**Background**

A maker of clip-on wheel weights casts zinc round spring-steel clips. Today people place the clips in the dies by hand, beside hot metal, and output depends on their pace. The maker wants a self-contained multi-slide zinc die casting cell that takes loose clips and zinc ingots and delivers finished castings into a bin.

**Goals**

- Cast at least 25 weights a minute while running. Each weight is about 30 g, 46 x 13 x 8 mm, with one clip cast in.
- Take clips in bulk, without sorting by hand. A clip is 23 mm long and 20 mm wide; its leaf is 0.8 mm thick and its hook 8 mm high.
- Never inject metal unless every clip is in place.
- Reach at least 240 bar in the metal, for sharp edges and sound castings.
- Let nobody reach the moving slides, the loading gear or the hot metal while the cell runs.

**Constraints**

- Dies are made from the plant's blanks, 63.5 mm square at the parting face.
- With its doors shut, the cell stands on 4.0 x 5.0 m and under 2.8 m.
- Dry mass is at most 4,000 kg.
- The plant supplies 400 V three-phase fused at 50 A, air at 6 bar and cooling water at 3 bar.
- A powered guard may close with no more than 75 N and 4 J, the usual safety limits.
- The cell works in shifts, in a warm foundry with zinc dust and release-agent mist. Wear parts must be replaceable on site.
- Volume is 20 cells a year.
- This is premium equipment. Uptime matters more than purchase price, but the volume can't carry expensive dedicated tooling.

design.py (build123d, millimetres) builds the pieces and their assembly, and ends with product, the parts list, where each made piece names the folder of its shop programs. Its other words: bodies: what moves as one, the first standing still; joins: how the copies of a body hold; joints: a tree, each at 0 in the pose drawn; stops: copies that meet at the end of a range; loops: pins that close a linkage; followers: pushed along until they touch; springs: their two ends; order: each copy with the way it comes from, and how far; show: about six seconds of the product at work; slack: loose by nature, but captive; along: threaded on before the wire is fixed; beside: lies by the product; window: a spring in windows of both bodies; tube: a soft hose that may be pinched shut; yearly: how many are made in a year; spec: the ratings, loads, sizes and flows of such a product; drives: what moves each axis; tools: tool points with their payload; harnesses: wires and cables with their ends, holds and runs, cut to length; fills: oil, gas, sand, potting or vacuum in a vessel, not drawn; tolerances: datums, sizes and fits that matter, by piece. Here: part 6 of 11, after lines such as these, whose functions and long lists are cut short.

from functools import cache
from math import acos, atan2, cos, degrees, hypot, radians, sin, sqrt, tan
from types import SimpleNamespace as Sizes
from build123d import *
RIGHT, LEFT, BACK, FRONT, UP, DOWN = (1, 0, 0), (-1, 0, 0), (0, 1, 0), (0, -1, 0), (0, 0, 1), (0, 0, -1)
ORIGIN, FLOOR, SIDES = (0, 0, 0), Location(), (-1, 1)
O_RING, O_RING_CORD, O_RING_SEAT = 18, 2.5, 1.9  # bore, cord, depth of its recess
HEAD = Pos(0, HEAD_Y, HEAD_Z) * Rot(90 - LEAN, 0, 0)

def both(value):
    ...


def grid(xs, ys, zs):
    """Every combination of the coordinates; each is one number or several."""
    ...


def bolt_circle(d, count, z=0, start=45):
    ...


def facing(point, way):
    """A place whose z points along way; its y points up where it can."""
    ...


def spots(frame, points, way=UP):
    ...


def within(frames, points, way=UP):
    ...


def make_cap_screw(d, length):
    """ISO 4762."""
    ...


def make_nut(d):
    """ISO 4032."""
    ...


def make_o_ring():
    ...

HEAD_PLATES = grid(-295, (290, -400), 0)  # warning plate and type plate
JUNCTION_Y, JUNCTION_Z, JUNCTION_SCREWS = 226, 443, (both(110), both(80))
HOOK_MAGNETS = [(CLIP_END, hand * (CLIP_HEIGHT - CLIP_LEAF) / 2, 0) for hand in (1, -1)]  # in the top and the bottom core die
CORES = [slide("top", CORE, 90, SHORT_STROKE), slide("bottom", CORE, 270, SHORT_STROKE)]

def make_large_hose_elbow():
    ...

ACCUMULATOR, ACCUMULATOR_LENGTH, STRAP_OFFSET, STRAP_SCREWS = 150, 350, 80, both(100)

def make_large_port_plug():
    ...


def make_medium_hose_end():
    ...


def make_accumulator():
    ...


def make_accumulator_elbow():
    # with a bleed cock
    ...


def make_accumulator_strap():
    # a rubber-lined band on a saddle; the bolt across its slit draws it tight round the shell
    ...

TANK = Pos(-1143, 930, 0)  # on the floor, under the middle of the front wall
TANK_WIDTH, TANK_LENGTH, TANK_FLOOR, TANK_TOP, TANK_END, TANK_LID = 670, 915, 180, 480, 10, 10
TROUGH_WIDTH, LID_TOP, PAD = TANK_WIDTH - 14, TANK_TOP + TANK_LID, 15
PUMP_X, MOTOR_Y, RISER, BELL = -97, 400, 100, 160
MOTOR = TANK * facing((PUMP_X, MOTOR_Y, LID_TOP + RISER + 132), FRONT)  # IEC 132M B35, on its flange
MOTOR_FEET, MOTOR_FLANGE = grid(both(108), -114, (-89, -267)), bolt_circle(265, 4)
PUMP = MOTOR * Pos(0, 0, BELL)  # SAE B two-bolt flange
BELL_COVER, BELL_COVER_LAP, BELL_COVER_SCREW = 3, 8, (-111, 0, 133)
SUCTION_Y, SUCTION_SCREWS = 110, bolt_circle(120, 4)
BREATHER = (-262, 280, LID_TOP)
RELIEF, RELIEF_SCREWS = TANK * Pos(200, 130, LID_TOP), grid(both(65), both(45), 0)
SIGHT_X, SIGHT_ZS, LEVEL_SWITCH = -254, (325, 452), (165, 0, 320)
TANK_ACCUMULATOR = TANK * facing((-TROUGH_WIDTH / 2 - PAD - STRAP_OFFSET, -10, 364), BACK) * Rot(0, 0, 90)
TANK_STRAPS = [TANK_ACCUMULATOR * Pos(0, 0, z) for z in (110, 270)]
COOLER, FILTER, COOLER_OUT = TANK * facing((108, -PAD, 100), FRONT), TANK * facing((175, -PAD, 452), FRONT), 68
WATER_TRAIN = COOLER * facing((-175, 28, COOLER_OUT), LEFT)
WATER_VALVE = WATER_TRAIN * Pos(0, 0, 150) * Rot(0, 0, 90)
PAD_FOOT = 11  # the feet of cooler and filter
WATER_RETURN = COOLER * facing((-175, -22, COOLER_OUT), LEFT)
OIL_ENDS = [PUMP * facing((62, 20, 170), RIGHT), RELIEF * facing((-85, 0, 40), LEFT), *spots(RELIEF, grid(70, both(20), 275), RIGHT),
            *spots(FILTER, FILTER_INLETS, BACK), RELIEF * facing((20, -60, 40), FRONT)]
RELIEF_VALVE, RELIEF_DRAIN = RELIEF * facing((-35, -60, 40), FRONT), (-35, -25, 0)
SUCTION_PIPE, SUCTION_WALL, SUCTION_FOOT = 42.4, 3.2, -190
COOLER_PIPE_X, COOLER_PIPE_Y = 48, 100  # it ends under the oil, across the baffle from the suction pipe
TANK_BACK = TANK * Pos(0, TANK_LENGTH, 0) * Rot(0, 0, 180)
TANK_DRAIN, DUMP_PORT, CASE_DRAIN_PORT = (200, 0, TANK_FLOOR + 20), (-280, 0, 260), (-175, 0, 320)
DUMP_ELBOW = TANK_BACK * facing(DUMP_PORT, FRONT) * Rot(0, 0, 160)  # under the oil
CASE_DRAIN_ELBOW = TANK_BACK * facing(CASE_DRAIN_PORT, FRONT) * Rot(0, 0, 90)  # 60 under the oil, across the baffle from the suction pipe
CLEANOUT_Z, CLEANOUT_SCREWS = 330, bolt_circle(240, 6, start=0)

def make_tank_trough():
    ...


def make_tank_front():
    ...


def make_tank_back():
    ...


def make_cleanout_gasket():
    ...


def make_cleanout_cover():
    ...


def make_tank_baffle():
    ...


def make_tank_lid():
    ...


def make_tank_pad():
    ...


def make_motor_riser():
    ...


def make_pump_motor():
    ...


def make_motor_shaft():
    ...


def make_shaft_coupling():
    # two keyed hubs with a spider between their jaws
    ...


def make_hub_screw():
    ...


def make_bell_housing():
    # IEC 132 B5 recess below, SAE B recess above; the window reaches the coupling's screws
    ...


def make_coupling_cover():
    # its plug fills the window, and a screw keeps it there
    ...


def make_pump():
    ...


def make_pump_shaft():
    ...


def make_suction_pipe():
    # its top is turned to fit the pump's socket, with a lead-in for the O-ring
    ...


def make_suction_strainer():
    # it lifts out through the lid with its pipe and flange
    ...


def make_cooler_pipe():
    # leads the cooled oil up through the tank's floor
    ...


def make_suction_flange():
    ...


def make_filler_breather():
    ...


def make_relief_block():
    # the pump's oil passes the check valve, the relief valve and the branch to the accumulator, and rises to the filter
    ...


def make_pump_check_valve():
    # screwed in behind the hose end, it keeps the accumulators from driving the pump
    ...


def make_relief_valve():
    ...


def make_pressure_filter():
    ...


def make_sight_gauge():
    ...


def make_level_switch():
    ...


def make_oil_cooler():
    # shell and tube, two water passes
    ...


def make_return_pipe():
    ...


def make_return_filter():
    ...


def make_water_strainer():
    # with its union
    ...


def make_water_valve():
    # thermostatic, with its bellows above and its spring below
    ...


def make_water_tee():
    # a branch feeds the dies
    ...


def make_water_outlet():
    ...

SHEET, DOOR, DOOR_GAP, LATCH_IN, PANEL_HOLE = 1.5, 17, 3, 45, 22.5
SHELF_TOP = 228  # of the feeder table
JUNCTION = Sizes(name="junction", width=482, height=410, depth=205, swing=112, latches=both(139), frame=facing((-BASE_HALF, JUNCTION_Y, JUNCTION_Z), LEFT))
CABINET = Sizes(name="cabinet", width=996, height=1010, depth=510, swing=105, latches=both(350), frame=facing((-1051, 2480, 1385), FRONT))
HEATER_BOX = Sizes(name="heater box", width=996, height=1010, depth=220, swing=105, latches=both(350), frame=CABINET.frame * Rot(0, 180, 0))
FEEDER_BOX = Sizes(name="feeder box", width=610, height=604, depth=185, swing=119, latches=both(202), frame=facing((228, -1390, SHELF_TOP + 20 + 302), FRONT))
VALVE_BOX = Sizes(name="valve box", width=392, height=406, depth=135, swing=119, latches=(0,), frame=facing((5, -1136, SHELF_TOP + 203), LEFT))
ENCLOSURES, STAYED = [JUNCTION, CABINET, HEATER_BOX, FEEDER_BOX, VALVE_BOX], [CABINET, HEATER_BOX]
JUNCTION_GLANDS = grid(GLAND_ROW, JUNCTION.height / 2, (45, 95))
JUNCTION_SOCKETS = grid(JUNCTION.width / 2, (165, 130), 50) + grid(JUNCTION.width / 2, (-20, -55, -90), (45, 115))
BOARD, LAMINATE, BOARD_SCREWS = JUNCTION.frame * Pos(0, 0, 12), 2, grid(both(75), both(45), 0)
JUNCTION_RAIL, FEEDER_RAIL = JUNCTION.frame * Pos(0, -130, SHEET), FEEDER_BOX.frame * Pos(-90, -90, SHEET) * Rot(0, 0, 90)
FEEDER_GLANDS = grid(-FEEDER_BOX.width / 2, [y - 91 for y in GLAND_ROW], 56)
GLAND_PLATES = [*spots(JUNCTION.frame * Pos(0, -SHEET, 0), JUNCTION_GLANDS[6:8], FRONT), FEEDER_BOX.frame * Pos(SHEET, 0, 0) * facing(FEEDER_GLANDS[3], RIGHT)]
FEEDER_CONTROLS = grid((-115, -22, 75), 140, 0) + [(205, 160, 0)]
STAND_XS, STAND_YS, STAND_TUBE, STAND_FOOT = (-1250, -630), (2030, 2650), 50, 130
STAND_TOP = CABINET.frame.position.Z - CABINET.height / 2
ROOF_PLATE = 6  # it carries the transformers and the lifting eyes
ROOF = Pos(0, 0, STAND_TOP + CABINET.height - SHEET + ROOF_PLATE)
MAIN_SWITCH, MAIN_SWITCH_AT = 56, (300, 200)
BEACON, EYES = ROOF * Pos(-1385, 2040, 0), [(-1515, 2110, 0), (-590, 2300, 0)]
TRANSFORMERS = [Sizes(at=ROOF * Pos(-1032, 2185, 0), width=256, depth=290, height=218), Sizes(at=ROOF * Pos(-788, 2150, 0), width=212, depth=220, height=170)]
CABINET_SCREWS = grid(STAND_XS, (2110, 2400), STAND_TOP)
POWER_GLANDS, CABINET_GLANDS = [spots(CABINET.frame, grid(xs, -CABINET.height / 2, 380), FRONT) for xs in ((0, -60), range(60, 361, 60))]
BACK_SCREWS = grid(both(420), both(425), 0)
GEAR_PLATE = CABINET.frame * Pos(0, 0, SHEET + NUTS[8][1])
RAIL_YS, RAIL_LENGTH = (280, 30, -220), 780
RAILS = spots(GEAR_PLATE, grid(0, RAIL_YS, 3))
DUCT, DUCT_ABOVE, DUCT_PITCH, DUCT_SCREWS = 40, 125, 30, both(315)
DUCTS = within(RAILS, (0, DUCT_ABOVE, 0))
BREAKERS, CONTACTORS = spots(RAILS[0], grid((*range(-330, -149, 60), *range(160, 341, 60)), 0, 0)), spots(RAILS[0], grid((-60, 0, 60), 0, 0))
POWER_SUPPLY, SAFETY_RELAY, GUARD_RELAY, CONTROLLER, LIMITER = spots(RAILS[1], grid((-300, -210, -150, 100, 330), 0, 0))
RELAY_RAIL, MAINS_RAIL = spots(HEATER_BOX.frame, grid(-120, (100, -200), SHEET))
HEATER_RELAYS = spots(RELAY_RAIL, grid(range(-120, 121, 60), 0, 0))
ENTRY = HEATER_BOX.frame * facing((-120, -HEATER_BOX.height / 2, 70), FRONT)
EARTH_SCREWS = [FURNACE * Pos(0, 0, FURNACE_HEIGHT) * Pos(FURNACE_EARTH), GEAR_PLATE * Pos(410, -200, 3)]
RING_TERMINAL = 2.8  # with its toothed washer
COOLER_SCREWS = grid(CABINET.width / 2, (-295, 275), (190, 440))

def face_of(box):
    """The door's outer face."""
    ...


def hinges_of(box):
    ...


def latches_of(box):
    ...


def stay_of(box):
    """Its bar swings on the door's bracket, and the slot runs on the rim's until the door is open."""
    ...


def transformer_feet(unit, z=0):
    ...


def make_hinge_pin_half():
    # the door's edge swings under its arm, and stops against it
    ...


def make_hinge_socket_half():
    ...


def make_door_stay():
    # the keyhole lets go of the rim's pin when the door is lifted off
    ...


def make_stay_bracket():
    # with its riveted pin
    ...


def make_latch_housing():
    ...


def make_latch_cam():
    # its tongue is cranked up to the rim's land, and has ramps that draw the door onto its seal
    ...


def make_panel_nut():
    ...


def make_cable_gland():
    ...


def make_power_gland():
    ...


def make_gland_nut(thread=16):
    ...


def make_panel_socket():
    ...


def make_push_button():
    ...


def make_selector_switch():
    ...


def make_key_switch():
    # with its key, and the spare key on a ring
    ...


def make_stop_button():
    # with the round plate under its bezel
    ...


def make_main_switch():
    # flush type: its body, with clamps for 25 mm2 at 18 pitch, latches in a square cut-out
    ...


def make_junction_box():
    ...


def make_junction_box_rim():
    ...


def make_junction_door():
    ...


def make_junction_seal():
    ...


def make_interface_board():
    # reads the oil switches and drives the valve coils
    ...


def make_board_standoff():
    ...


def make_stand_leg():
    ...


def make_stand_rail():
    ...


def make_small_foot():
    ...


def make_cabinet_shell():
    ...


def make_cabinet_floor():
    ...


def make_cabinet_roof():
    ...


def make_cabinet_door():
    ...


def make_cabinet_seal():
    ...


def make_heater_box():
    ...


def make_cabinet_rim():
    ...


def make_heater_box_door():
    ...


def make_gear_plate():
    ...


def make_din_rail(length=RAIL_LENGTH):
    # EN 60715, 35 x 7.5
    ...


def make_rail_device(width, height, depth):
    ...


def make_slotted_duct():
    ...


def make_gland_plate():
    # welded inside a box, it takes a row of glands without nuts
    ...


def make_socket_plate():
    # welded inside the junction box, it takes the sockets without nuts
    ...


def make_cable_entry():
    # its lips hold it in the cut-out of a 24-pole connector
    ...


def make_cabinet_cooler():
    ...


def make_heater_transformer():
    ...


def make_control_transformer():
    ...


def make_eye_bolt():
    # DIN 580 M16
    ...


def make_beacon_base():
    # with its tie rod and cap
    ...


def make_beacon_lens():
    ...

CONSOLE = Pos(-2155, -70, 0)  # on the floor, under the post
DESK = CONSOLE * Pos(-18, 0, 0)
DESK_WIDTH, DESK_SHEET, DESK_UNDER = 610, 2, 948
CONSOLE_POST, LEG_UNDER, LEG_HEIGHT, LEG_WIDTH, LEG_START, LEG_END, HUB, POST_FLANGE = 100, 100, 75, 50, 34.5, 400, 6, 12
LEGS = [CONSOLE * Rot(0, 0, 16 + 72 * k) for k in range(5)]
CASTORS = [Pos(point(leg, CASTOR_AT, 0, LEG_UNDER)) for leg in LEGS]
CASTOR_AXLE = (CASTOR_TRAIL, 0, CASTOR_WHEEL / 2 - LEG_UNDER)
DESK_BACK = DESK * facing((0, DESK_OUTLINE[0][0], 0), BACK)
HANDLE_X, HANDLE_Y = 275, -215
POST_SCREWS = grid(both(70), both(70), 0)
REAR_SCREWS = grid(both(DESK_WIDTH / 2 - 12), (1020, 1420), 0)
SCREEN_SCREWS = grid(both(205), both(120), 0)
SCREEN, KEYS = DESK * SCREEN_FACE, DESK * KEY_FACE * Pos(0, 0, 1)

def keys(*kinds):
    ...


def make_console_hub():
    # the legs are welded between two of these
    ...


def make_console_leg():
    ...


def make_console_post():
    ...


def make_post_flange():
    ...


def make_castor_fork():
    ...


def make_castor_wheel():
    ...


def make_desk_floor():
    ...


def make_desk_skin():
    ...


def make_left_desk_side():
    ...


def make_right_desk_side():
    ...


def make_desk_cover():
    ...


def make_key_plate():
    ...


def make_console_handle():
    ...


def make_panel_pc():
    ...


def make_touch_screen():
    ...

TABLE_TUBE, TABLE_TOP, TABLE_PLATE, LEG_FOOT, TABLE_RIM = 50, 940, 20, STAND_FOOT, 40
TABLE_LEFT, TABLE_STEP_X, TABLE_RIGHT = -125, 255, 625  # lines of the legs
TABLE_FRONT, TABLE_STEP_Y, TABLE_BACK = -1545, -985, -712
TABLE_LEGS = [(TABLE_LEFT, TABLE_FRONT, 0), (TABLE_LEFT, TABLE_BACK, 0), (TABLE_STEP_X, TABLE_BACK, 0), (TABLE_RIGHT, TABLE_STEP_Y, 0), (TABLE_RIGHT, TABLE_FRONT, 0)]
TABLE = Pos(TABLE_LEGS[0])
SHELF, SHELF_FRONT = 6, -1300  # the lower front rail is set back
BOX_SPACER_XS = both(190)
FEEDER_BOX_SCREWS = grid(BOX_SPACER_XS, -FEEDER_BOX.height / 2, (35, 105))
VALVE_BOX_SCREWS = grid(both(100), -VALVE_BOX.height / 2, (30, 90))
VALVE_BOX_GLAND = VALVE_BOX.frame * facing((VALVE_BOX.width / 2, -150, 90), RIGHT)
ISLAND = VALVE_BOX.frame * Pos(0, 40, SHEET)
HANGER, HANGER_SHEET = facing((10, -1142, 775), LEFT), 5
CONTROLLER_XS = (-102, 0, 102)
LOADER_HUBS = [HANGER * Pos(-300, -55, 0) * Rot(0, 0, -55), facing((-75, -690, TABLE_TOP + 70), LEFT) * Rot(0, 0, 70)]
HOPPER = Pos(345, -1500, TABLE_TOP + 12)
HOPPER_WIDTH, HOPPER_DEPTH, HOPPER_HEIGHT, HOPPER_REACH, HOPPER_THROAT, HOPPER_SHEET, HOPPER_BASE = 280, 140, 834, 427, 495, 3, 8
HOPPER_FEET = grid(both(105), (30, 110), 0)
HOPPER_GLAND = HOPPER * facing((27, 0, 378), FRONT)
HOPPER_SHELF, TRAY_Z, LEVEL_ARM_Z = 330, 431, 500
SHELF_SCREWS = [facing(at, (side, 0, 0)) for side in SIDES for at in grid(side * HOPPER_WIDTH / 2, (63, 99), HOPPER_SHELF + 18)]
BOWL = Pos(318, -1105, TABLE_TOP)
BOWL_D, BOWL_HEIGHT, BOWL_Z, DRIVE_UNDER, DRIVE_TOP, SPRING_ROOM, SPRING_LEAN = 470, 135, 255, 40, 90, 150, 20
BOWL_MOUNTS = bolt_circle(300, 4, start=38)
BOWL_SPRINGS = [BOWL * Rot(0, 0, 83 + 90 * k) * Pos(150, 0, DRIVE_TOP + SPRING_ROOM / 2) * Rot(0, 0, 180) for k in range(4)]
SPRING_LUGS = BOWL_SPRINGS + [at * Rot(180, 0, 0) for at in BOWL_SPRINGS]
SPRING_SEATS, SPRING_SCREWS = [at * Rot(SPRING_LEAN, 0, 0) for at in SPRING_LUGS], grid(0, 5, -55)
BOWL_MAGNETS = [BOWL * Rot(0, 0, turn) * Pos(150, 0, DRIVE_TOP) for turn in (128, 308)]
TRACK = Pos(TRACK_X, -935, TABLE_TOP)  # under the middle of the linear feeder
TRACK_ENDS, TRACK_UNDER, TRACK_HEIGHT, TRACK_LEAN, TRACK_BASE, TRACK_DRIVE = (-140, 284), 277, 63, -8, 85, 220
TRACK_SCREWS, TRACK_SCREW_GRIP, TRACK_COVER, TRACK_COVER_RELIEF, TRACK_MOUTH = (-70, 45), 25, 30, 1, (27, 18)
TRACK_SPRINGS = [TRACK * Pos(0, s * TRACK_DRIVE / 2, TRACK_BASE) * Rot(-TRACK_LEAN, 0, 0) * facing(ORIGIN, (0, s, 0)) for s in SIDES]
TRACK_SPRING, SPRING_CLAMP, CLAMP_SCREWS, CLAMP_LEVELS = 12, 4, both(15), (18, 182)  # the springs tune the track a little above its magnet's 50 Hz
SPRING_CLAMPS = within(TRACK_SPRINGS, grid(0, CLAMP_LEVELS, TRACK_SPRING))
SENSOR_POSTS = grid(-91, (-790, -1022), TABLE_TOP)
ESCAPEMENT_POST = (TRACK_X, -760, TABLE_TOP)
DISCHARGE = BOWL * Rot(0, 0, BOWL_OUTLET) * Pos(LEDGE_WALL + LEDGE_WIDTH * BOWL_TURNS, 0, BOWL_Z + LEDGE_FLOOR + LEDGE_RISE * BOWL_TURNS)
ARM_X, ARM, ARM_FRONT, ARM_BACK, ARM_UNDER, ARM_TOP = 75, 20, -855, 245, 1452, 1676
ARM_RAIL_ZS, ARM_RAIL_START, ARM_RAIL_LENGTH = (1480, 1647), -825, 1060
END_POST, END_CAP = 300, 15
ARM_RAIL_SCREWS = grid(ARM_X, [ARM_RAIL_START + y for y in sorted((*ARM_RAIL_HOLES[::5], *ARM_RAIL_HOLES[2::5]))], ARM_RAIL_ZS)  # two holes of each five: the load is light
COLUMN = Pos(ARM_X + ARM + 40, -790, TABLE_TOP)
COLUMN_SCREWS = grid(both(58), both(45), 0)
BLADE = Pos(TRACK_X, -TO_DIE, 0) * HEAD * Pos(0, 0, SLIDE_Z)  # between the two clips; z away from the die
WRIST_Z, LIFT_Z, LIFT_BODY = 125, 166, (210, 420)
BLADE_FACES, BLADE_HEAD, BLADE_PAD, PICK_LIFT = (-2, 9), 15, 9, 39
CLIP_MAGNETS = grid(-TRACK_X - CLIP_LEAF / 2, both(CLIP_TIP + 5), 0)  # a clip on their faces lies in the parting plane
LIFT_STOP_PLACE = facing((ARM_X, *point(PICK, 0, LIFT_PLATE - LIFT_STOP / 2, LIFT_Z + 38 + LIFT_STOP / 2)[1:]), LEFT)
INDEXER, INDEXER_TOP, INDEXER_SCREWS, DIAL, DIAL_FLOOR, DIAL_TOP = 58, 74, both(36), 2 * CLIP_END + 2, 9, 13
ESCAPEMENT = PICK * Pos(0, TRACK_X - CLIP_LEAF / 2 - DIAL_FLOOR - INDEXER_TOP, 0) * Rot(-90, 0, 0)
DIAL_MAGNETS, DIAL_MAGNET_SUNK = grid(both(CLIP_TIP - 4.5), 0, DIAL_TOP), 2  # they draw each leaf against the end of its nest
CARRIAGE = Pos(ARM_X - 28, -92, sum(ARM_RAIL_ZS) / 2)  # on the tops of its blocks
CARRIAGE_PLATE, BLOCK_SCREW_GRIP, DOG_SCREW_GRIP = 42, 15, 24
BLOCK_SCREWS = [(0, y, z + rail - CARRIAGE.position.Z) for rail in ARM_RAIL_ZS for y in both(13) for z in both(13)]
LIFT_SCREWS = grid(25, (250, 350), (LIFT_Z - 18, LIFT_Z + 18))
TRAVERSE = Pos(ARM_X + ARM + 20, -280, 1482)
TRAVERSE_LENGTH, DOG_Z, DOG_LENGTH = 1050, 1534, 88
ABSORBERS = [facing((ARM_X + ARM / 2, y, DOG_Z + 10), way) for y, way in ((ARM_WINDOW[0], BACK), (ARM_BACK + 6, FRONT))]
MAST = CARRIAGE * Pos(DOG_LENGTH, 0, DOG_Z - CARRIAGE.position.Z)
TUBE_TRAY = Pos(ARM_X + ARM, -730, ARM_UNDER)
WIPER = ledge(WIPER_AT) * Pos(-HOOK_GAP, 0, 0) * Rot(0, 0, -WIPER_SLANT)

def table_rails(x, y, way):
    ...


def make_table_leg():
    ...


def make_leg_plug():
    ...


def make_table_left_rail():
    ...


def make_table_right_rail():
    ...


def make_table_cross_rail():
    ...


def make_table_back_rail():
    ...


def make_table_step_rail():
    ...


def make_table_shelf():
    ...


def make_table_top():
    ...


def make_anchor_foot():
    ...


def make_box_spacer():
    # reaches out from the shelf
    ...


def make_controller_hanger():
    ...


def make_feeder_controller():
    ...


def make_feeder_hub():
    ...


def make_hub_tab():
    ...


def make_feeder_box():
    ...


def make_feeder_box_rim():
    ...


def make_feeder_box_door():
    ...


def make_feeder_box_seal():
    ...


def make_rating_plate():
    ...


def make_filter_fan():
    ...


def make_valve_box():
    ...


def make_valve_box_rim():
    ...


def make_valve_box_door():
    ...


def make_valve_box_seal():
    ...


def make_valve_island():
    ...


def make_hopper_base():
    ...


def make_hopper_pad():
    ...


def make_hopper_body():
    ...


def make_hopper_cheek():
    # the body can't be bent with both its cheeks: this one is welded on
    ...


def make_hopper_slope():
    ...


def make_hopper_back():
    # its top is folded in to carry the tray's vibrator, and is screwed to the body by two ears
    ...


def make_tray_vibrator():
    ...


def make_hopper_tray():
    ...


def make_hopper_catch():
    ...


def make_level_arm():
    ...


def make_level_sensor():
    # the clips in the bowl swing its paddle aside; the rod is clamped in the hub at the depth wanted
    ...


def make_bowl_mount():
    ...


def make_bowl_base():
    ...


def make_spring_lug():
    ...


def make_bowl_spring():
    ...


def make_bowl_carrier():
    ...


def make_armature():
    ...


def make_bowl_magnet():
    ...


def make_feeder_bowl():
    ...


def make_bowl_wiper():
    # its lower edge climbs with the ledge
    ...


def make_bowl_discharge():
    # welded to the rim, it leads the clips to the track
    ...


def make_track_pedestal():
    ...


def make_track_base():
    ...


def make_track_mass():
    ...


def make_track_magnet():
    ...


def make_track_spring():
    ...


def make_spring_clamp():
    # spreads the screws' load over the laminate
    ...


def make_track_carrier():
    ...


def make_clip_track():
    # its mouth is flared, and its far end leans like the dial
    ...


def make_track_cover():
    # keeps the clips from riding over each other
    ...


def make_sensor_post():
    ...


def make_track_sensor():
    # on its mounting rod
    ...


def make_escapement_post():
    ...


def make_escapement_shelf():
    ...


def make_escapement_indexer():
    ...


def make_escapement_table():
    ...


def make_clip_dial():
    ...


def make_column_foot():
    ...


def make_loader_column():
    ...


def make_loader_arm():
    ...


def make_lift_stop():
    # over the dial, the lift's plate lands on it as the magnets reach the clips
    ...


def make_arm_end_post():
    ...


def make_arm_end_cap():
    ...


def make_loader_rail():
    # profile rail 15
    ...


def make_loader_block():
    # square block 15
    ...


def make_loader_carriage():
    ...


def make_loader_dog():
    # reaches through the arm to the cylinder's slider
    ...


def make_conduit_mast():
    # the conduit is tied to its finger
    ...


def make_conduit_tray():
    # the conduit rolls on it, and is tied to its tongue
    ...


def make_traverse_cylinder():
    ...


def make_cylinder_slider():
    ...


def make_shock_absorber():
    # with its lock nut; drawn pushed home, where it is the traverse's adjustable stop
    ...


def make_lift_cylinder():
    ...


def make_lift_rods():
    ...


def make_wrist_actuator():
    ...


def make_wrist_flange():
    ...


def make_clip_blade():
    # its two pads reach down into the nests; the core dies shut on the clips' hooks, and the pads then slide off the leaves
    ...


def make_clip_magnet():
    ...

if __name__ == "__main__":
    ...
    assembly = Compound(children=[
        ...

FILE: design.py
        # Hydraulic power unit
        TANK * Pos(0, TANK_LENGTH / 2, TANK_FLOOR) * make_tank_trough(),  # Tank trough
        TANK * facing((20, 340, TANK_FLOOR + 4), RIGHT) * make_tank_baffle(),  # Tank baffle
        TANK * Pos(COOLER_PIPE_X, 0, 0) * make_cooler_pipe(),  # Cooler pipe
        TANK * make_tank_front(),  # Tank front
        TANK_BACK * make_tank_back(),  # Tank back
        TANK * Pos(0, 0, LID_TOP) * make_tank_lid(),  # Tank lid
        *[at * make_tank_pad() for at in within(TANK_STRAPS, (0, STRAP_OFFSET, 0), FRONT) + [COOLER * Pos(0, 85, 0), FILTER]],  # Tank pad
        *[at * make_motor_riser() for at in spots(TANK, grid([PUMP_X + x for x in both(108)], MOTOR_Y + 40, LID_TOP + RISER / 2), BACK)],  # Motor riser
        TANK_BACK * facing(TANK_DRAIN, FRONT) * make_large_port_plug(),  # Large port plug
        DUMP_ELBOW * make_large_hose_elbow(),  # Large hose elbow
        CASE_DRAIN_ELBOW * make_large_hose_elbow(),  # Large hose elbow
        TANK * facing((0, TANK_LENGTH, CLEANOUT_Z), BACK) * make_cleanout_gasket(),  # Cleanout gasket
        TANK * facing((0, TANK_LENGTH + 2, CLEANOUT_Z), BACK) * make_cleanout_cover(),  # Cleanout cover
        *[at * make_cap_screw(8, 16) for at in spots(TANK * facing((0, TANK_LENGTH + 7, CLEANOUT_Z), BACK), CLEANOUT_SCREWS)],  # Screw M8x16
        TANK * Pos(PUMP_X, SUCTION_Y, LID_TOP) * make_suction_pipe(),  # Suction pipe
        TANK * Pos(PUMP_X, SUCTION_Y, LID_TOP) * make_suction_flange(),  # Suction flange
        TANK * Pos(PUMP_X, SUCTION_Y, LID_TOP + SUCTION_FOOT) * make_suction_strainer(),  # Suction strainer
        *[at * make_cap_screw(8, 25) for at in spots(TANK * Pos(PUMP_X, SUCTION_Y, LID_TOP + 8), SUCTION_SCREWS)],  # Screw M8x25
        MOTOR * make_pump_motor(),  # Pump motor
        MOTOR * make_motor_shaft(),  # Motor shaft
        MOTOR * make_shaft_coupling(),  # Shaft coupling
        *[at * make_hub_screw() for at in spots(MOTOR, [(0, 38, 60), (0, 30, 131)], BACK)],  # Hub screw
        MOTOR * make_bell_housing(),  # Bell housing
        MOTOR * make_coupling_cover(),  # Coupling cover
        MOTOR * facing(BELL_COVER_SCREW, LEFT) * make_cap_screw(6, 16),  # Screw M6x16
        *[at * make_cap_screw(12, 35) for at in spots(MOTOR * Pos(0, 0, -14), MOTOR_FLANGE, DOWN)],  # Screw M12x35
        PUMP * make_pump(),  # Pump
        PUMP * make_pump_shaft(),  # Pump shaft
        *[at * make_cap_screw(12, 35) for at in spots(PUMP, grid(both(73), 0, 14))],  # Screw M12x35
        *[at * make_cap_screw(10, 35) for at in spots(MOTOR, MOTOR_FEET, BACK)],  # Screw M10x35
        TANK * Pos(BREATHER) * make_filler_breather(),  # Filler breather
        RELIEF * make_relief_block(),  # Relief block
        RELIEF * Pos(RELIEF_DRAIN) * Pos(0, 0, O_RING_SEAT / 2) * make_o_ring(),  # O-ring
        OIL_ENDS[1] * Pos(0, 0, -13) * make_pump_check_valve(),  # Pump check valve
        *[at * make_cap_screw(10, 45) for at in spots(RELIEF * Pos(0, 0, 35), RELIEF_SCREWS)],  # Screw M10x45
        RELIEF_VALVE * make_relief_valve(),  # Relief valve
        RELIEF * Pos(20, 0, 80) * make_pressure_filter(),  # Pressure filter
        TANK * facing((SIGHT_X, 0, sum(SIGHT_ZS) / 2), FRONT) * make_sight_gauge(),  # Sight gauge
        *[at * make_cap_screw(10, 25) for at in spots(TANK, grid(SIGHT_X, -18, SIGHT_ZS), FRONT)],  # Screw M10x25
        TANK * facing(LEVEL_SWITCH, FRONT) * make_level_switch(),  # Level switch
        COOLER * make_oil_cooler(),  # Oil cooler
        COOLER * facing((105, 85, COOLER_OUT), BACK) * make_return_pipe(),  # Return pipe
        FILTER * make_return_filter(),  # Return filter
        *[at * make_cap_screw(8, 25) for at in within([COOLER * Pos(0, 85, 0), FILTER], grid(STRAP_SCREWS, 0, PAD_FOOT))],  # Screw M8x25
        *[at * make_medium_hose_end() for at in OIL_ENDS],  # Medium hose end
        WATER_TRAIN * make_water_strainer(),  # Water strainer
        WATER_RETURN * make_water_outlet(),  # Water outlet
        WATER_VALVE * make_water_valve(),  # Water valve
        WATER_TRAIN * Pos(0, 0, 260) * make_water_tee(),  # Water tee
        TANK_ACCUMULATOR * make_accumulator(),  # Accumulator
        TANK_ACCUMULATOR * make_accumulator_elbow(),  # Accumulator elbow
        *[at * make_accumulator_strap() for at in TANK_STRAPS],  # Accumulator strap
        *[at * make_cap_screw(8, 16) for at in within(TANK_STRAPS, grid(STRAP_SCREWS, STRAP_OFFSET - 3, 0), FRONT)],  # Screw M8x16
        # Junction box
        JUNCTION.frame * make_junction_box(),  # Junction box
        JUNCTION.frame * make_junction_box_rim(),  # Junction box rim
        *[at * make_hinge_pin_half() for at in hinges_of(JUNCTION)],  # Hinge pin half
        JUNCTION_RAIL * make_din_rail(340),  # Short DIN rail
        JUNCTION_RAIL * make_rail_device(300, 60, 50),  # Terminal strip
        *[at * make_cap_screw(8, 16) for at in spots(JUNCTION.frame, grid(*JUNCTION_SCREWS, SHEET))],  # Screw M8x16
        *[at * make_board_standoff() for at in spots(JUNCTION.frame, BOARD_SCREWS)],  # Board standoff
        BOARD * make_interface_board(),  # Interface board
        *[at * make_cap_screw(3, 6) for at in spots(BOARD * Pos(0, 0, LAMINATE), BOARD_SCREWS)],  # Screw M3x6
        *[at * make_cable_gland() for at in spots(JUNCTION.frame, JUNCTION_GLANDS, BACK)],  # Cable gland
        *[at * make_panel_socket() for at in spots(JUNCTION.frame, JUNCTION_SOCKETS, RIGHT)],  # Panel socket
        JUNCTION.frame * Pos(JUNCTION.width / 2 - SHEET, 0, 0) * make_socket_plate(),  # Socket plate
        face_of(JUNCTION) * make_junction_door(),  # Junction door
        *[at * make_hinge_socket_half() for at in hinges_of(JUNCTION)],  # Hinge socket half
        face_of(JUNCTION) * make_junction_seal(),  # Junction seal
        *[at * make_latch_housing() for at in latches_of(JUNCTION)],  # Latch housing
        *[at * make_panel_nut() for at in within(latches_of(JUNCTION), (0, 0, -SHEET), DOWN)],  # Panel nut
        *[at * make_latch_cam() for at in latches_of(JUNCTION)],  # Latch cam
        # Control cabinet
        *[at * make_stand_leg() for at in spots(FLOOR, grid(STAND_XS, STAND_YS, STAND_FOOT))],  # Stand leg
        *[at * make_stand_rail() for at in spots(FLOOR, grid(STAND_XS, STAND_YS[0] + STAND_TUBE / 2, (260, STAND_TOP - STAND_TUBE / 2)), BACK)],  # Stand rail
        *[at * make_stand_rail() for at in spots(FLOOR, grid(STAND_XS[0] + STAND_TUBE / 2, STAND_YS, STAND_TOP - STAND_TUBE / 2), RIGHT)],  # Stand rail
        *[at * make_leg_plug() for at in spots(FLOOR, grid(STAND_XS, STAND_YS, STAND_FOOT))],  # Leg plug
        *[at * make_small_foot() for at in spots(FLOOR, grid(STAND_XS, STAND_YS, 0))],  # Small foot
        CABINET.frame * make_cabinet_shell(),  # Cabinet shell
        *[at * make_hinge_pin_half() for at in hinges_of(CABINET)],  # Hinge pin half
        CABINET.frame * Pos(0, -CABINET.height / 2, 0) * make_cabinet_floor(),  # Cabinet floor
        CABINET.frame * Pos(0, CABINET.height / 2, 0) * Rot(0, 0, 180) * make_cabinet_roof(),  # Cabinet roof
        HEATER_BOX.frame * make_heater_box(),  # Heater box
        *[box.frame * Pos(0, 0, box.depth - CABINET.depth) * make_cabinet_rim() for box in STAYED],  # Cabinet rim
        *[at * make_stay_bracket() for box in STAYED for at in stay_of(box).brackets],  # Stay bracket
        *[stay_of(box).bar * make_door_stay() for box in STAYED],  # Door stay
        *[at * make_hinge_pin_half() for at in hinges_of(HEATER_BOX)],  # Hinge pin half
        *[at * make_cap_screw(8, 25) for at in spots(HEATER_BOX.frame * Pos(0, 0, SHEET), BACK_SCREWS)],  # Screw M8x25
        *[at * make_nut(8) for at in spots(CABINET.frame * Pos(0, 0, SHEET), BACK_SCREWS)],  # Nut M8
        GEAR_PLATE * make_gear_plate(),  # Gear plate
        *[at * Pos(0, 0, RING_TERMINAL) * make_cap_screw(6, 16) for at in EARTH_SCREWS],  # Screw M6x16
        *[at * make_nut(8) for at in spots(GEAR_PLATE * Pos(0, 0, 3), BACK_SCREWS)],  # Nut M8
        *[at * make_din_rail() for at in RAILS],  # DIN rail
        *[at * make_cap_screw(4, 10) for at in within(RAILS, grid(both(RAIL_LENGTH / 2 - 15), 0, 1))],  # Screw M4x10
        *[at * make_slotted_duct() for at in DUCTS],  # Slotted duct
        *[at * make_cap_screw(4, 10) for at in within(DUCTS, grid(DUCT_SCREWS, 0, 2))],  # Screw M4x10
        *[at * make_rail_device(54, 90, 76) for at in BREAKERS],  # Circuit breaker
        *[at * make_rail_device(45, 85, 100) for at in CONTACTORS],  # Contactor
        *[at * make_rail_device(45, 100, 120) for at in HEATER_RELAYS],  # Heater relay
        POWER_SUPPLY * make_rail_device(85, 125, 130),  # Power supply
        *[at * make_rail_device(45, 100, 115) for at in (SAFETY_RELAY, GUARD_RELAY)],  # Safety relay
        LIMITER * make_rail_device(45, 100, 80),  # Temperature limiter
        CONTROLLER * make_rail_device(400, 100, 80),  # Controller
        *[at * make_rail_device(300, 60, 50) for at in spots(RAILS[2], grid(both(170), 0, 0))],  # Terminal strip
        *[at * make_cable_gland() for at in CABINET_GLANDS],  # Cable gland
        *[at * make_gland_nut() for at in within(CABINET_GLANDS, (0, 0, -SHEET), DOWN)],  # Gland nut
        *[at * make_power_gland() for at in POWER_GLANDS],  # Power gland
        *[at * make_gland_nut(20) for at in within(POWER_GLANDS, (0, 0, -SHEET), DOWN)],  # Power gland nut
        CABINET.frame * Pos(CABINET.width / 2, 0, 0) * make_cabinet_cooler(),  # Cabinet cooler
        *[at * make_cap_screw(6, 16) for at in spots(CABINET.frame * Pos(-SHEET, 0, 0), COOLER_SCREWS, LEFT)],  # Screw M6x16
        TRANSFORMERS[0].at * make_heater_transformer(),  # Heater transformer
        TRANSFORMERS[1].at * make_control_transformer(),  # Control transformer
        *[unit.at * facing(p, DOWN) * make_cap_screw(6, 16) for unit in TRANSFORMERS for p in transformer_feet(unit, -ROOF_PLATE)],  # Screw M6x16
        *[at * make_eye_bolt() for at in spots(ROOF, EYES)],  # Eye bolt
        *[at * make_nut(16) for at in spots(ROOF * Pos(0, 0, -ROOF_PLATE), EYES, DOWN)],  # Nut M16
        BEACON * make_beacon_base(),  # Beacon base
        BEACON * Pos(0, 0, 163) * make_beacon_lens(),  # Green lens
        BEACON * Pos(0, 0, 228) * make_beacon_lens(),  # Amber lens
        BEACON * Pos(0, 0, 293) * make_beacon_lens(),  # Red lens
        BEACON * facing((0, 0, -ROOF_PLATE), DOWN) * make_panel_nut(),  # Panel nut
        *[at * make_cap_screw(8, 16) for at in spots(Pos(0, 0, SHEET), CABINET_SCREWS)],  # Screw M8x16
        face_of(CABINET) * make_cabinet_door(),  # Cabinet door
        *[at * make_hinge_socket_half() for at in hinges_of(CABINET)],  # Hinge socket half
        face_of(CABINET) * make_cabinet_seal(),  # Cabinet seal
        *[at * make_latch_housing() for at in latches_of(CABINET)],  # Latch housing
        *[at * make_panel_nut() for at in within(latches_of(CABINET), (0, 0, -SHEET), DOWN)],  # Panel nut
        *[at * make_latch_cam() for at in latches_of(CABINET)],  # Latch cam
        face_of(HEATER_BOX) * make_heater_box_door(),  # Heater box door
        *[at * make_hinge_socket_half() for at in hinges_of(HEATER_BOX)],  # Hinge socket half
        face_of(HEATER_BOX) * make_cabinet_seal(),  # Cabinet seal
        *[at * make_latch_housing() for at in latches_of(HEATER_BOX)],  # Latch housing
        *[at * make_panel_nut() for at in within(latches_of(HEATER_BOX), (0, 0, -SHEET), DOWN)],  # Panel nut
        *[at * make_latch_cam() for at in latches_of(HEATER_BOX)],  # Latch cam
        face_of(HEATER_BOX) * Pos(*MAIN_SWITCH_AT) * make_main_switch(),  # Main switch
        # Console
        *[at * make_console_leg() for at in within(LEGS, (LEG_START, 0, LEG_UNDER + LEG_HEIGHT / 2), RIGHT)],  # Console leg
        CONSOLE * Pos(0, 0, LEG_UNDER + LEG_HEIGHT) * make_console_hub(),  # Console hub
        CONSOLE * Pos(0, 0, LEG_UNDER - HUB) * make_console_hub(),  # Console hub
        CONSOLE * Pos(0, 0, LEG_UNDER + LEG_HEIGHT + HUB) * make_console_post(),  # Console post
        CONSOLE * Pos(0, 0, DESK_UNDER) * make_post_flange(),  # Post flange
        *[at * make_castor_fork() for at in CASTORS],  # Castor fork
        *[at * make_castor_wheel() for at in within(CASTORS, CASTOR_AXLE)],  # Castor wheel
        *[at * make_nut(10) for at in within(CASTORS, (0, 0, 3))],  # Nut M10
        DESK * Pos(0, 0, DESK_UNDER) * make_desk_floor(),  # Desk floor
        DESK * make_desk_skin(),  # Desk skin
        DESK * Pos(-DESK_WIDTH / 2, 0, 0) * make_left_desk_side(),  # Left desk side
        DESK * Pos(DESK_WIDTH / 2, 0, 0) * make_right_desk_side(),  # Right desk side
        *[at * make_cap_screw(8, 16) for at in spots(CONSOLE * Pos(0, 0, DESK_UNDER + 4), POST_SCREWS)],  # Screw M8x16
        DESK * Pos(0, HANDLE_Y, DESK_UNDER) * make_console_handle(),  # Console handle
        *[at * make_cap_screw(8, 25) for at in spots(DESK, grid(both(HANDLE_X), HANDLE_Y, DESK_UNDER + 4))],  # Screw M8x25
        SCREEN * make_panel_pc(),  # Panel PC
        SCREEN * make_touch_screen(),  # Touch screen
        *[at * make_cap_screw(4, 10) for at in spots(SCREEN * Pos(0, 0, -DESK_SHEET), SCREEN_SCREWS, DOWN)],  # Screw M4x10

        KEYS * make_key_plate(),  # Key plate
        *[at * make_selector_switch() for at in spots(KEYS, keys("selector"))],  # Selector switch
        *[at * make_key_switch() for at in spots(KEYS, keys("key"))],  # Key switch
        *[at * make_push_button() for at in spots(KEYS, keys("black"))],  # Black button
        *[at * make_push_button() for at in spots(KEYS, keys("blue"))],  # Blue button
        *[at * make_push_button() for at in spots(KEYS, keys("amber"))],  # Amber button
        *[at * make_push_button() for at in spots(KEYS, keys("green"))],  # Green button
        *[at * make_push_button() for at in spots(KEYS, keys("red"))],  # Red button
        *[at * make_stop_button() for at in spots(KEYS, keys("stop"))],  # Stop button
        *[at * make_panel_nut() for at in spots(KEYS * Pos(0, 0, -1 - DESK_SHEET), keys(), DOWN)],  # Panel nut
        DESK_BACK * make_desk_cover(),  # Desk cover
        *[at * make_cap_screw(4, 10) for at in spots(DESK_BACK * Pos(0, 0, SHEET), REAR_SCREWS)],  # Screw M4x10
        # Feeder table
        *[at * make_table_leg() for at in spots(Pos(0, 0, LEG_FOOT), TABLE_LEGS)],  # Table leg
        *[at * make_leg_plug() for at in spots(Pos(0, 0, LEG_FOOT), TABLE_LEGS)],  # Leg plug
        TABLE * Pos(0, 0, SHELF_TOP) * make_table_shelf(),  # Table shelf
        *[at * make_table_left_rail() for at in table_rails(TABLE_LEFT, TABLE_FRONT, BACK)],  # Table left rail
        *[at * make_table_right_rail() for at in table_rails(TABLE_RIGHT, TABLE_FRONT, BACK)],  # Table right rail
        *[at * make_table_cross_rail() for at in table_rails(TABLE_LEFT, SHELF_FRONT, RIGHT)[:1] + table_rails(TABLE_LEFT, (TABLE_FRONT, TABLE_STEP_Y), RIGHT)[1:]],  # Table cross rail
        *[at * make_table_back_rail() for at in table_rails(TABLE_LEFT, TABLE_BACK, RIGHT)],  # Table back rail
        *[at * make_table_step_rail() for at in table_rails(TABLE_STEP_X, TABLE_STEP_Y, BACK)],  # Table step rail
        *[at * make_box_spacer() for at in spots(FEEDER_BOX.frame, grid(BOX_SPACER_XS, -FEEDER_BOX.height / 2, 0))],  # Box spacer
        HANGER * make_controller_hanger(),  # Controller hanger
        TABLE * Pos(0, 0, TABLE_TOP) * make_table_top(),  # Table top
        facing((-75, -690, TABLE_TOP), LEFT) * make_hub_tab(),  # Hub tab
        *[at * make_small_foot() for at in spots(FLOOR, TABLE_LEGS[:3])],  # Small foot
        *[at * make_anchor_foot() for at in spots(FLOOR, TABLE_LEGS[3:])],  # Anchor foot
        # Track and escapement
        *[at * make_track_pedestal() for at in spots(TRACK, grid(0, both(100), 0))],  # Track pedestal
        TRACK * Pos(0, 0, TRACK_BASE) * make_track_base(),  # Track base
        TRACK * Pos(0, 0, TRACK_BASE) * make_track_mass(),  # Track mass
        *[at * make_cap_screw(10, 35) for at in spots(TRACK, grid(0, both(100), -TABLE_PLATE), DOWN)],  # Screw M10x35
        TRACK * Pos(0, 0, TRACK_BASE + 90) * make_track_magnet(),  # Track magnet
        *[at * make_cap_screw(6, 16) for at in spots(TRACK, grid(0, both(42), TRACK_BASE + 95))],  # Screw M6x16
        *[at * make_track_spring() for at in TRACK_SPRINGS],  # Track spring
        TRACK * Pos(0, 0, TRACK_BASE) * make_track_carrier(),  # Track carrier
        *[at * make_spring_clamp() for at in SPRING_CLAMPS],  # Spring clamp
        *[at * make_cap_screw(6, 25) for at in within(SPRING_CLAMPS, grid(CLAMP_SCREWS, 0, SPRING_CLAMP))],  # Screw M6x25
        Pos(ESCAPEMENT_POST) * make_escapement_post(),  # Escapement post
        ESCAPEMENT * make_escapement_shelf(),  # Escapement shelf
        ESCAPEMENT * make_escapement_indexer(),  # Escapement indexer
        ESCAPEMENT * make_escapement_table(),  # Escapement table
        *[at * make_cap_screw(5, 20) for at in spots(ESCAPEMENT, grid(INDEXER_SCREWS, 0, -12), DOWN)],  # Screw M5x20
        ESCAPEMENT * Pos(0, 0, INDEXER_TOP) * make_clip_dial(),  # Clip dial
        *[at * make_cap_screw(5, 20) for at in spots(ESCAPEMENT, grid(0, both(14), INDEXER_TOP + DIAL_TOP - 6))],  # Screw M5x20
        TRACK * Pos(0, 0, TRACK_UNDER) * make_clip_track(),  # Clip track
        *[at * make_cap_screw(6, 40) for at in spots(TRACK, grid(0, TRACK_SCREWS, TRACK_UNDER + TRACK_SCREW_GRIP))],  # Screw M6x40
        TRACK * Pos(0, 0, TRACK_UNDER + TRACK_HEIGHT) * make_track_cover(),  # Track cover
        *[at * make_cap_screw(4, 20) for at in spots(TRACK, grid(15, (-60, 60), TRACK_UNDER + TRACK_HEIGHT + 12))],  # Screw M4x20
        *[at * make_sensor_post() for at in spots(FLOOR, SENSOR_POSTS)],  # Sensor post
        *[at * make_cap_screw(10, 35) for at in spots(Pos(0, 0, -TABLE_PLATE), [*SENSOR_POSTS, ESCAPEMENT_POST], DOWN)],  # Screw M10x35
        *[at * make_track_sensor() for at in spots(Pos(0, 0, 328), SENSOR_POSTS)],  # Track sensor
        *[at * make_cap_screw(6, 25) for at in spots(Pos(0, -25 - 11.95 / 2, 317), SENSOR_POSTS, FRONT)],  # Screw M6x25
        # Loader
        COLUMN * make_column_foot(),  # Column foot
        COLUMN * Pos(0, 0, 15) * make_loader_column(),  # Loader column
        Pos(ARM_X, 0, ARM_UNDER) * make_loader_arm(),  # Loader arm
        Pos(ARM_X + ARM / 2, ARM_FRONT - 40, ARM_TOP - END_POST) * make_arm_end_post(),  # Arm end post
        Pos(ARM_X + ARM / 2, ARM_FRONT - 40, ARM_TOP - END_CAP) * make_arm_end_cap(),  # Arm end cap
        TUBE_TRAY * make_conduit_tray(),  # Conduit tray
        *[at * make_shock_absorber() for at in ABSORBERS],  # Shock absorber
        LIFT_STOP_PLACE * make_lift_stop(),  # Lift stop
        *[Pos(ARM_X, ARM_RAIL_START, z) * Rot(0, -90, 0) * make_loader_rail() for z in ARM_RAIL_ZS],  # Loader rail
        *[at * make_cap_screw(4, 20) for at in spots(Pos(-9.5, 0, 0), ARM_RAIL_SCREWS, LEFT)],  # Screw M4x20
        *[Pos(ARM_X, CARRIAGE.position.Y, z) * Rot(0, -90, 0) * make_loader_block() for z in ARM_RAIL_ZS],  # Loader block
        TRAVERSE * make_traverse_cylinder(),  # Traverse cylinder
        TRAVERSE * Pos(0, CARRIAGE.position.Y - TRAVERSE.position.Y, 0) * make_cylinder_slider(),  # Traverse slider
        *[at * make_cap_screw(6, 40) for at in spots(TRAVERSE, grid(10, both(TRAVERSE_LENGTH / 2 - 18), 14), RIGHT)],  # Screw M6x40
        CARRIAGE * make_loader_carriage(),  # Loader carriage
        *[at * make_cap_screw(4, 20) for at in spots(CARRIAGE * Pos(-BLOCK_SCREW_GRIP, 0, 0), BLOCK_SCREWS, LEFT)],  # Screw M4x20
        CARRIAGE * Pos(0, 0, DOG_Z - CARRIAGE.position.Z) * make_loader_dog(),  # Loader dog
        *[at * make_cap_screw(6, 40) for at in spots(CARRIAGE, grid(-DOG_SCREW_GRIP, both(14), DOG_Z + 10 - CARRIAGE.position.Z), LEFT)],  # Screw M6x40
        *[at * make_cap_screw(5, 20) for at in spots(CARRIAGE, grid(68, both(15), DOG_Z + 12 - CARRIAGE.position.Z))],  # Screw M5x20
        MAST * make_conduit_mast(),  # Conduit mast
        *[at * make_cap_screw(5, 20) for at in spots(MAST, grid(8, both(15), 10), RIGHT)],  # Screw M5x20
        BLADE * make_lift_cylinder(),  # Lift cylinder
        BLADE * make_lift_rods(),  # Lift rods
        *[at * make_cap_screw(6, 40) for at in spots(BLADE * Pos(-30, 0, 0), LIFT_SCREWS, LEFT)],  # Screw M6x40
        BLADE * make_wrist_actuator(),  # Wrist actuator
        BLADE * make_wrist_flange(),  # Wrist flange
        *[at * make_cap_screw(5, 30) for at in spots(BLADE, grid(both(18), 44, (LIFT_Z - 16, LIFT_Z + 16)), BACK)],  # Screw M5x30
        BLADE * make_clip_blade(),  # Clip blade
        *[at * make_cap_screw(5, 20) for at in spots(BLADE, grid(both(14), 0, WRIST_Z - BLADE_HEAD), DOWN)],  # Screw M5x20
        *[at * make_clip_magnet() for at in spots(BLADE, CLIP_MAGNETS, LEFT)],  # Clip magnet
        *[at * make_clip_magnet() for at in spots(ESCAPEMENT * Pos(0, 0, INDEXER_TOP - DIAL_MAGNET_SUNK), DIAL_MAGNETS, DOWN)],  # Clip magnet
        *[s.shank * facing(at, RIGHT) * make_clip_magnet() for s, at in zip(CORES, HOOK_MAGNETS)],  # Clip magnet
        *[at * make_cap_screw(10, 35) for at in spots(COLUMN * Pos(0, 0, 15), COLUMN_SCREWS)],  # Screw M10x35
        # Bowl feeder
        *[at * make_bowl_mount() for at in spots(BOWL, BOWL_MOUNTS)],  # Bowl mount
        BOWL * make_bowl_base(),  # Bowl base
        *[at * make_spring_lug() for at in SPRING_LUGS[:4]],  # Spring lug
        *[at * make_cap_screw(8, 50) for at in spots(BOWL * Pos(0, 0, DRIVE_TOP - 10), BOWL_MOUNTS)],  # Screw M8x50
        *[at * make_bowl_magnet() for at in BOWL_MAGNETS],  # Bowl magnet
        *[at * make_cap_screw(6, 16) for at in within(BOWL_MAGNETS, grid(both(42), 0, 5))],  # Screw M6x16
        BOWL * Pos(0, 0, DRIVE_TOP + SPRING_ROOM) * make_bowl_carrier(),  # Bowl carrier
        *[at * make_spring_lug() for at in SPRING_LUGS[4:]],  # Spring lug
        *[at * make_armature() for at in BOWL_MAGNETS],  # Armature
        *[at * Rot(SPRING_LEAN, 0, 0) * make_bowl_spring() for at in BOWL_SPRINGS],  # Bowl spring
        *[at * make_cap_screw(12, 35) for at in within(SPRING_SEATS, SPRING_SCREWS, BACK)],  # Screw M12x35
        BOWL * Pos(0, 0, BOWL_Z) * make_feeder_bowl(),  # Feeder bowl
        *[at * make_cap_screw(10, 25) for at in spots(BOWL, bolt_circle(120, 4, BOWL_Z + 10))],  # Screw M10x25
        DISCHARGE * make_bowl_discharge(),  # Bowl discharge
        BOWL * Pos(0, 0, BOWL_Z) * WIPER * make_bowl_wiper(),  # Bowl wiper
        # Hopper
        *[at * make_hopper_pad() for at in spots(HOPPER, HOPPER_FEET)],  # Hopper pad
        HOPPER * make_hopper_base(),  # Hopper base
        HOPPER * make_hopper_body(),  # Hopper body
        HOPPER * make_hopper_cheek(),  # Hopper cheek
        HOPPER * make_hopper_back(),  # Hopper back
        HOPPER * make_hopper_slope(),  # Hopper slope
        HOPPER_GLAND * make_cable_gland(),  # Cable gland
        HOPPER_GLAND * facing((0, 0, -HOPPER_SHEET), DOWN) * make_gland_nut(),  # Gland nut
        HOPPER * Pos(0, 70, HOPPER_SHELF) * make_tray_vibrator(),  # Tray vibrator
        *[at * make_cap_screw(6, 16) for at in spots(HOPPER, grid(both(30), 70, HOPPER_SHELF - 3), DOWN)],  # Screw M6x16
        HOPPER * Pos(0, 0, TRAY_Z) * make_hopper_tray(),  # Hopper tray
        *[at * make_cap_screw(6, 16) for at in spots(HOPPER, grid(0, (40, 100), TRAY_Z + SHEET))],  # Screw M6x16
        *[at * make_hopper_catch() for at in spots(HOPPER, grid(-HOPPER_WIDTH / 2, (40, 120), 219), LEFT)],  # Hopper catch
        *[at * make_cap_screw(5, 12) for at in spots(HOPPER, grid(-HOPPER_WIDTH / 2 - 3, (40, 120), (200, 238)), LEFT)],  # Screw M5x12
        HOPPER * Pos(-HOPPER_WIDTH / 2, 0, LEVEL_ARM_Z) * make_level_arm(),  # Level arm
        HOPPER * Pos(-HOPPER_WIDTH / 2, 530, LEVEL_ARM_Z) * make_level_sensor(),  # Level sensor
        *[at * make_cap_screw(5, 12) for at in spots(HOPPER, grid(-HOPPER_WIDTH / 2 - 6, (48, 122, 495, 525), LEVEL_ARM_Z), LEFT)],  # Screw M5x12
        *[at * make_cap_screw(8, 40) for at in spots(HOPPER * Pos(0, 0, -12 - TABLE_PLATE), HOPPER_FEET, DOWN)],  # Screw M8x40
        # Feeder controls
        *[at * make_feeder_controller() for at in spots(HANGER, grid(CONTROLLER_XS, 0, 0))],  # Feeder controller
        *[at * make_cap_screw(5, 12) for at in spots(HANGER, grid(CONTROLLER_XS, both(35), -HANGER_SHEET), DOWN)],  # Screw M5x12
        *[at * make_feeder_hub() for at in LOADER_HUBS],  # Feeder hub
        *[at * make_cap_screw(5, 30) for at in within(LOADER_HUBS, grid(both(50), 0, 25))],  # Screw M5x30
        VALVE_BOX.frame * make_valve_box(),  # Valve box
        VALVE_BOX.frame * make_valve_box_rim(),  # Valve box rim
        *[at * make_hinge_pin_half() for at in hinges_of(VALVE_BOX)],  # Hinge pin half
        ISLAND * make_valve_island(),  # Valve island
        *[at * make_cap_screw(5, 12) for at in spots(VALVE_BOX.frame, grid(both(90), 40, 0), DOWN)],  # Screw M5x12
        VALVE_BOX_GLAND * make_cable_gland(),  # Cable gland
        VALVE_BOX_GLAND * facing((0, 0, -SHEET), DOWN) * make_gland_nut(),  # Gland nut
        *[at * make_cap_screw(6, 16) for at in spots(VALVE_BOX.frame * Pos(0, SHEET, 0), VALVE_BOX_SCREWS, BACK)],  # Screw M6x16
        FEEDER_BOX.frame * make_feeder_box(),  # Feeder box
        FEEDER_BOX.frame * make_feeder_box_rim(),  # Feeder box rim
        *[at * make_hinge_pin_half() for at in hinges_of(FEEDER_BOX)],  # Hinge pin half
        *[at * make_cable_gland() for at in spots(FEEDER_BOX.frame, FEEDER_GLANDS, LEFT)],  # Cable gland
        FEEDER_RAIL * make_din_rail(340),  # Short DIN rail
        FEEDER_RAIL * make_rail_device(300, 60, 50),  # Terminal strip
        *[at * make_gland_plate() for at in GLAND_PLATES],  # Gland plate
        *[at * make_din_rail(340) for at in (RELAY_RAIL, MAINS_RAIL)],  # Short DIN rail
        MAINS_RAIL * make_rail_device(300, 60, 50),  # Terminal strip
        ENTRY * make_cable_entry(),  # Cable entry
        FEEDER_BOX.frame * facing((-FEEDER_BOX.width / 2, 190, 88), LEFT) * make_filter_fan(),  # Filter fan
        *[at * make_cap_screw(4, 10) for at in spots(FEEDER_BOX.frame, grid(SHEET - FEEDER_BOX.width / 2, (145, 235), (43, 133)), RIGHT)],  # Screw M4x10
        *[at * make_cap_screw(6, 16) for at in spots(FEEDER_BOX.frame * Pos(0, SHEET, 0), FEEDER_BOX_SCREWS, BACK)],  # Screw M6x16
        *[HOPPER * at * make_cap_screw(6, 16) for at in SHELF_SCREWS],  # Screw M6x16
        face_of(VALVE_BOX) * make_valve_box_door(),  # Valve box door
        *[at * make_hinge_socket_half() for at in hinges_of(VALVE_BOX)],  # Hinge socket half
        face_of(VALVE_BOX) * make_valve_box_seal(),  # Valve box seal
        *[at * make_latch_housing() for at in latches_of(VALVE_BOX)],  # Latch housing
        *[at * make_panel_nut() for at in within(latches_of(VALVE_BOX), (0, 0, -SHEET), DOWN)],  # Panel nut
        *[at * make_latch_cam() for at in latches_of(VALVE_BOX)],  # Latch cam
        face_of(FEEDER_BOX) * make_feeder_box_door(),  # Feeder box door
        *[at * make_hinge_socket_half() for at in hinges_of(FEEDER_BOX)],  # Hinge socket half
        face_of(FEEDER_BOX) * make_feeder_box_seal(),  # Feeder box seal
        *[at * make_latch_housing() for at in latches_of(FEEDER_BOX)],  # Latch housing
        *[at * make_panel_nut() for at in within(latches_of(FEEDER_BOX), (0, 0, -SHEET), DOWN)],  # Panel nut
        *[at * make_latch_cam() for at in latches_of(FEEDER_BOX)],  # Latch cam
        face_of(FEEDER_BOX) * Pos(-36, 23, 0) * make_rating_plate(),  # Rating plate
        *[at * make_rating_plate() for at in spots(HEAD, HEAD_PLATES)],  # Rating plate
        face_of(FEEDER_BOX) * Pos(FEEDER_CONTROLS[0]) * make_push_button(),  # Green button
        face_of(FEEDER_BOX) * Pos(FEEDER_CONTROLS[1]) * make_push_button(),  # Blue button
        face_of(FEEDER_BOX) * Pos(FEEDER_CONTROLS[2]) * make_stop_button(),  # Stop button
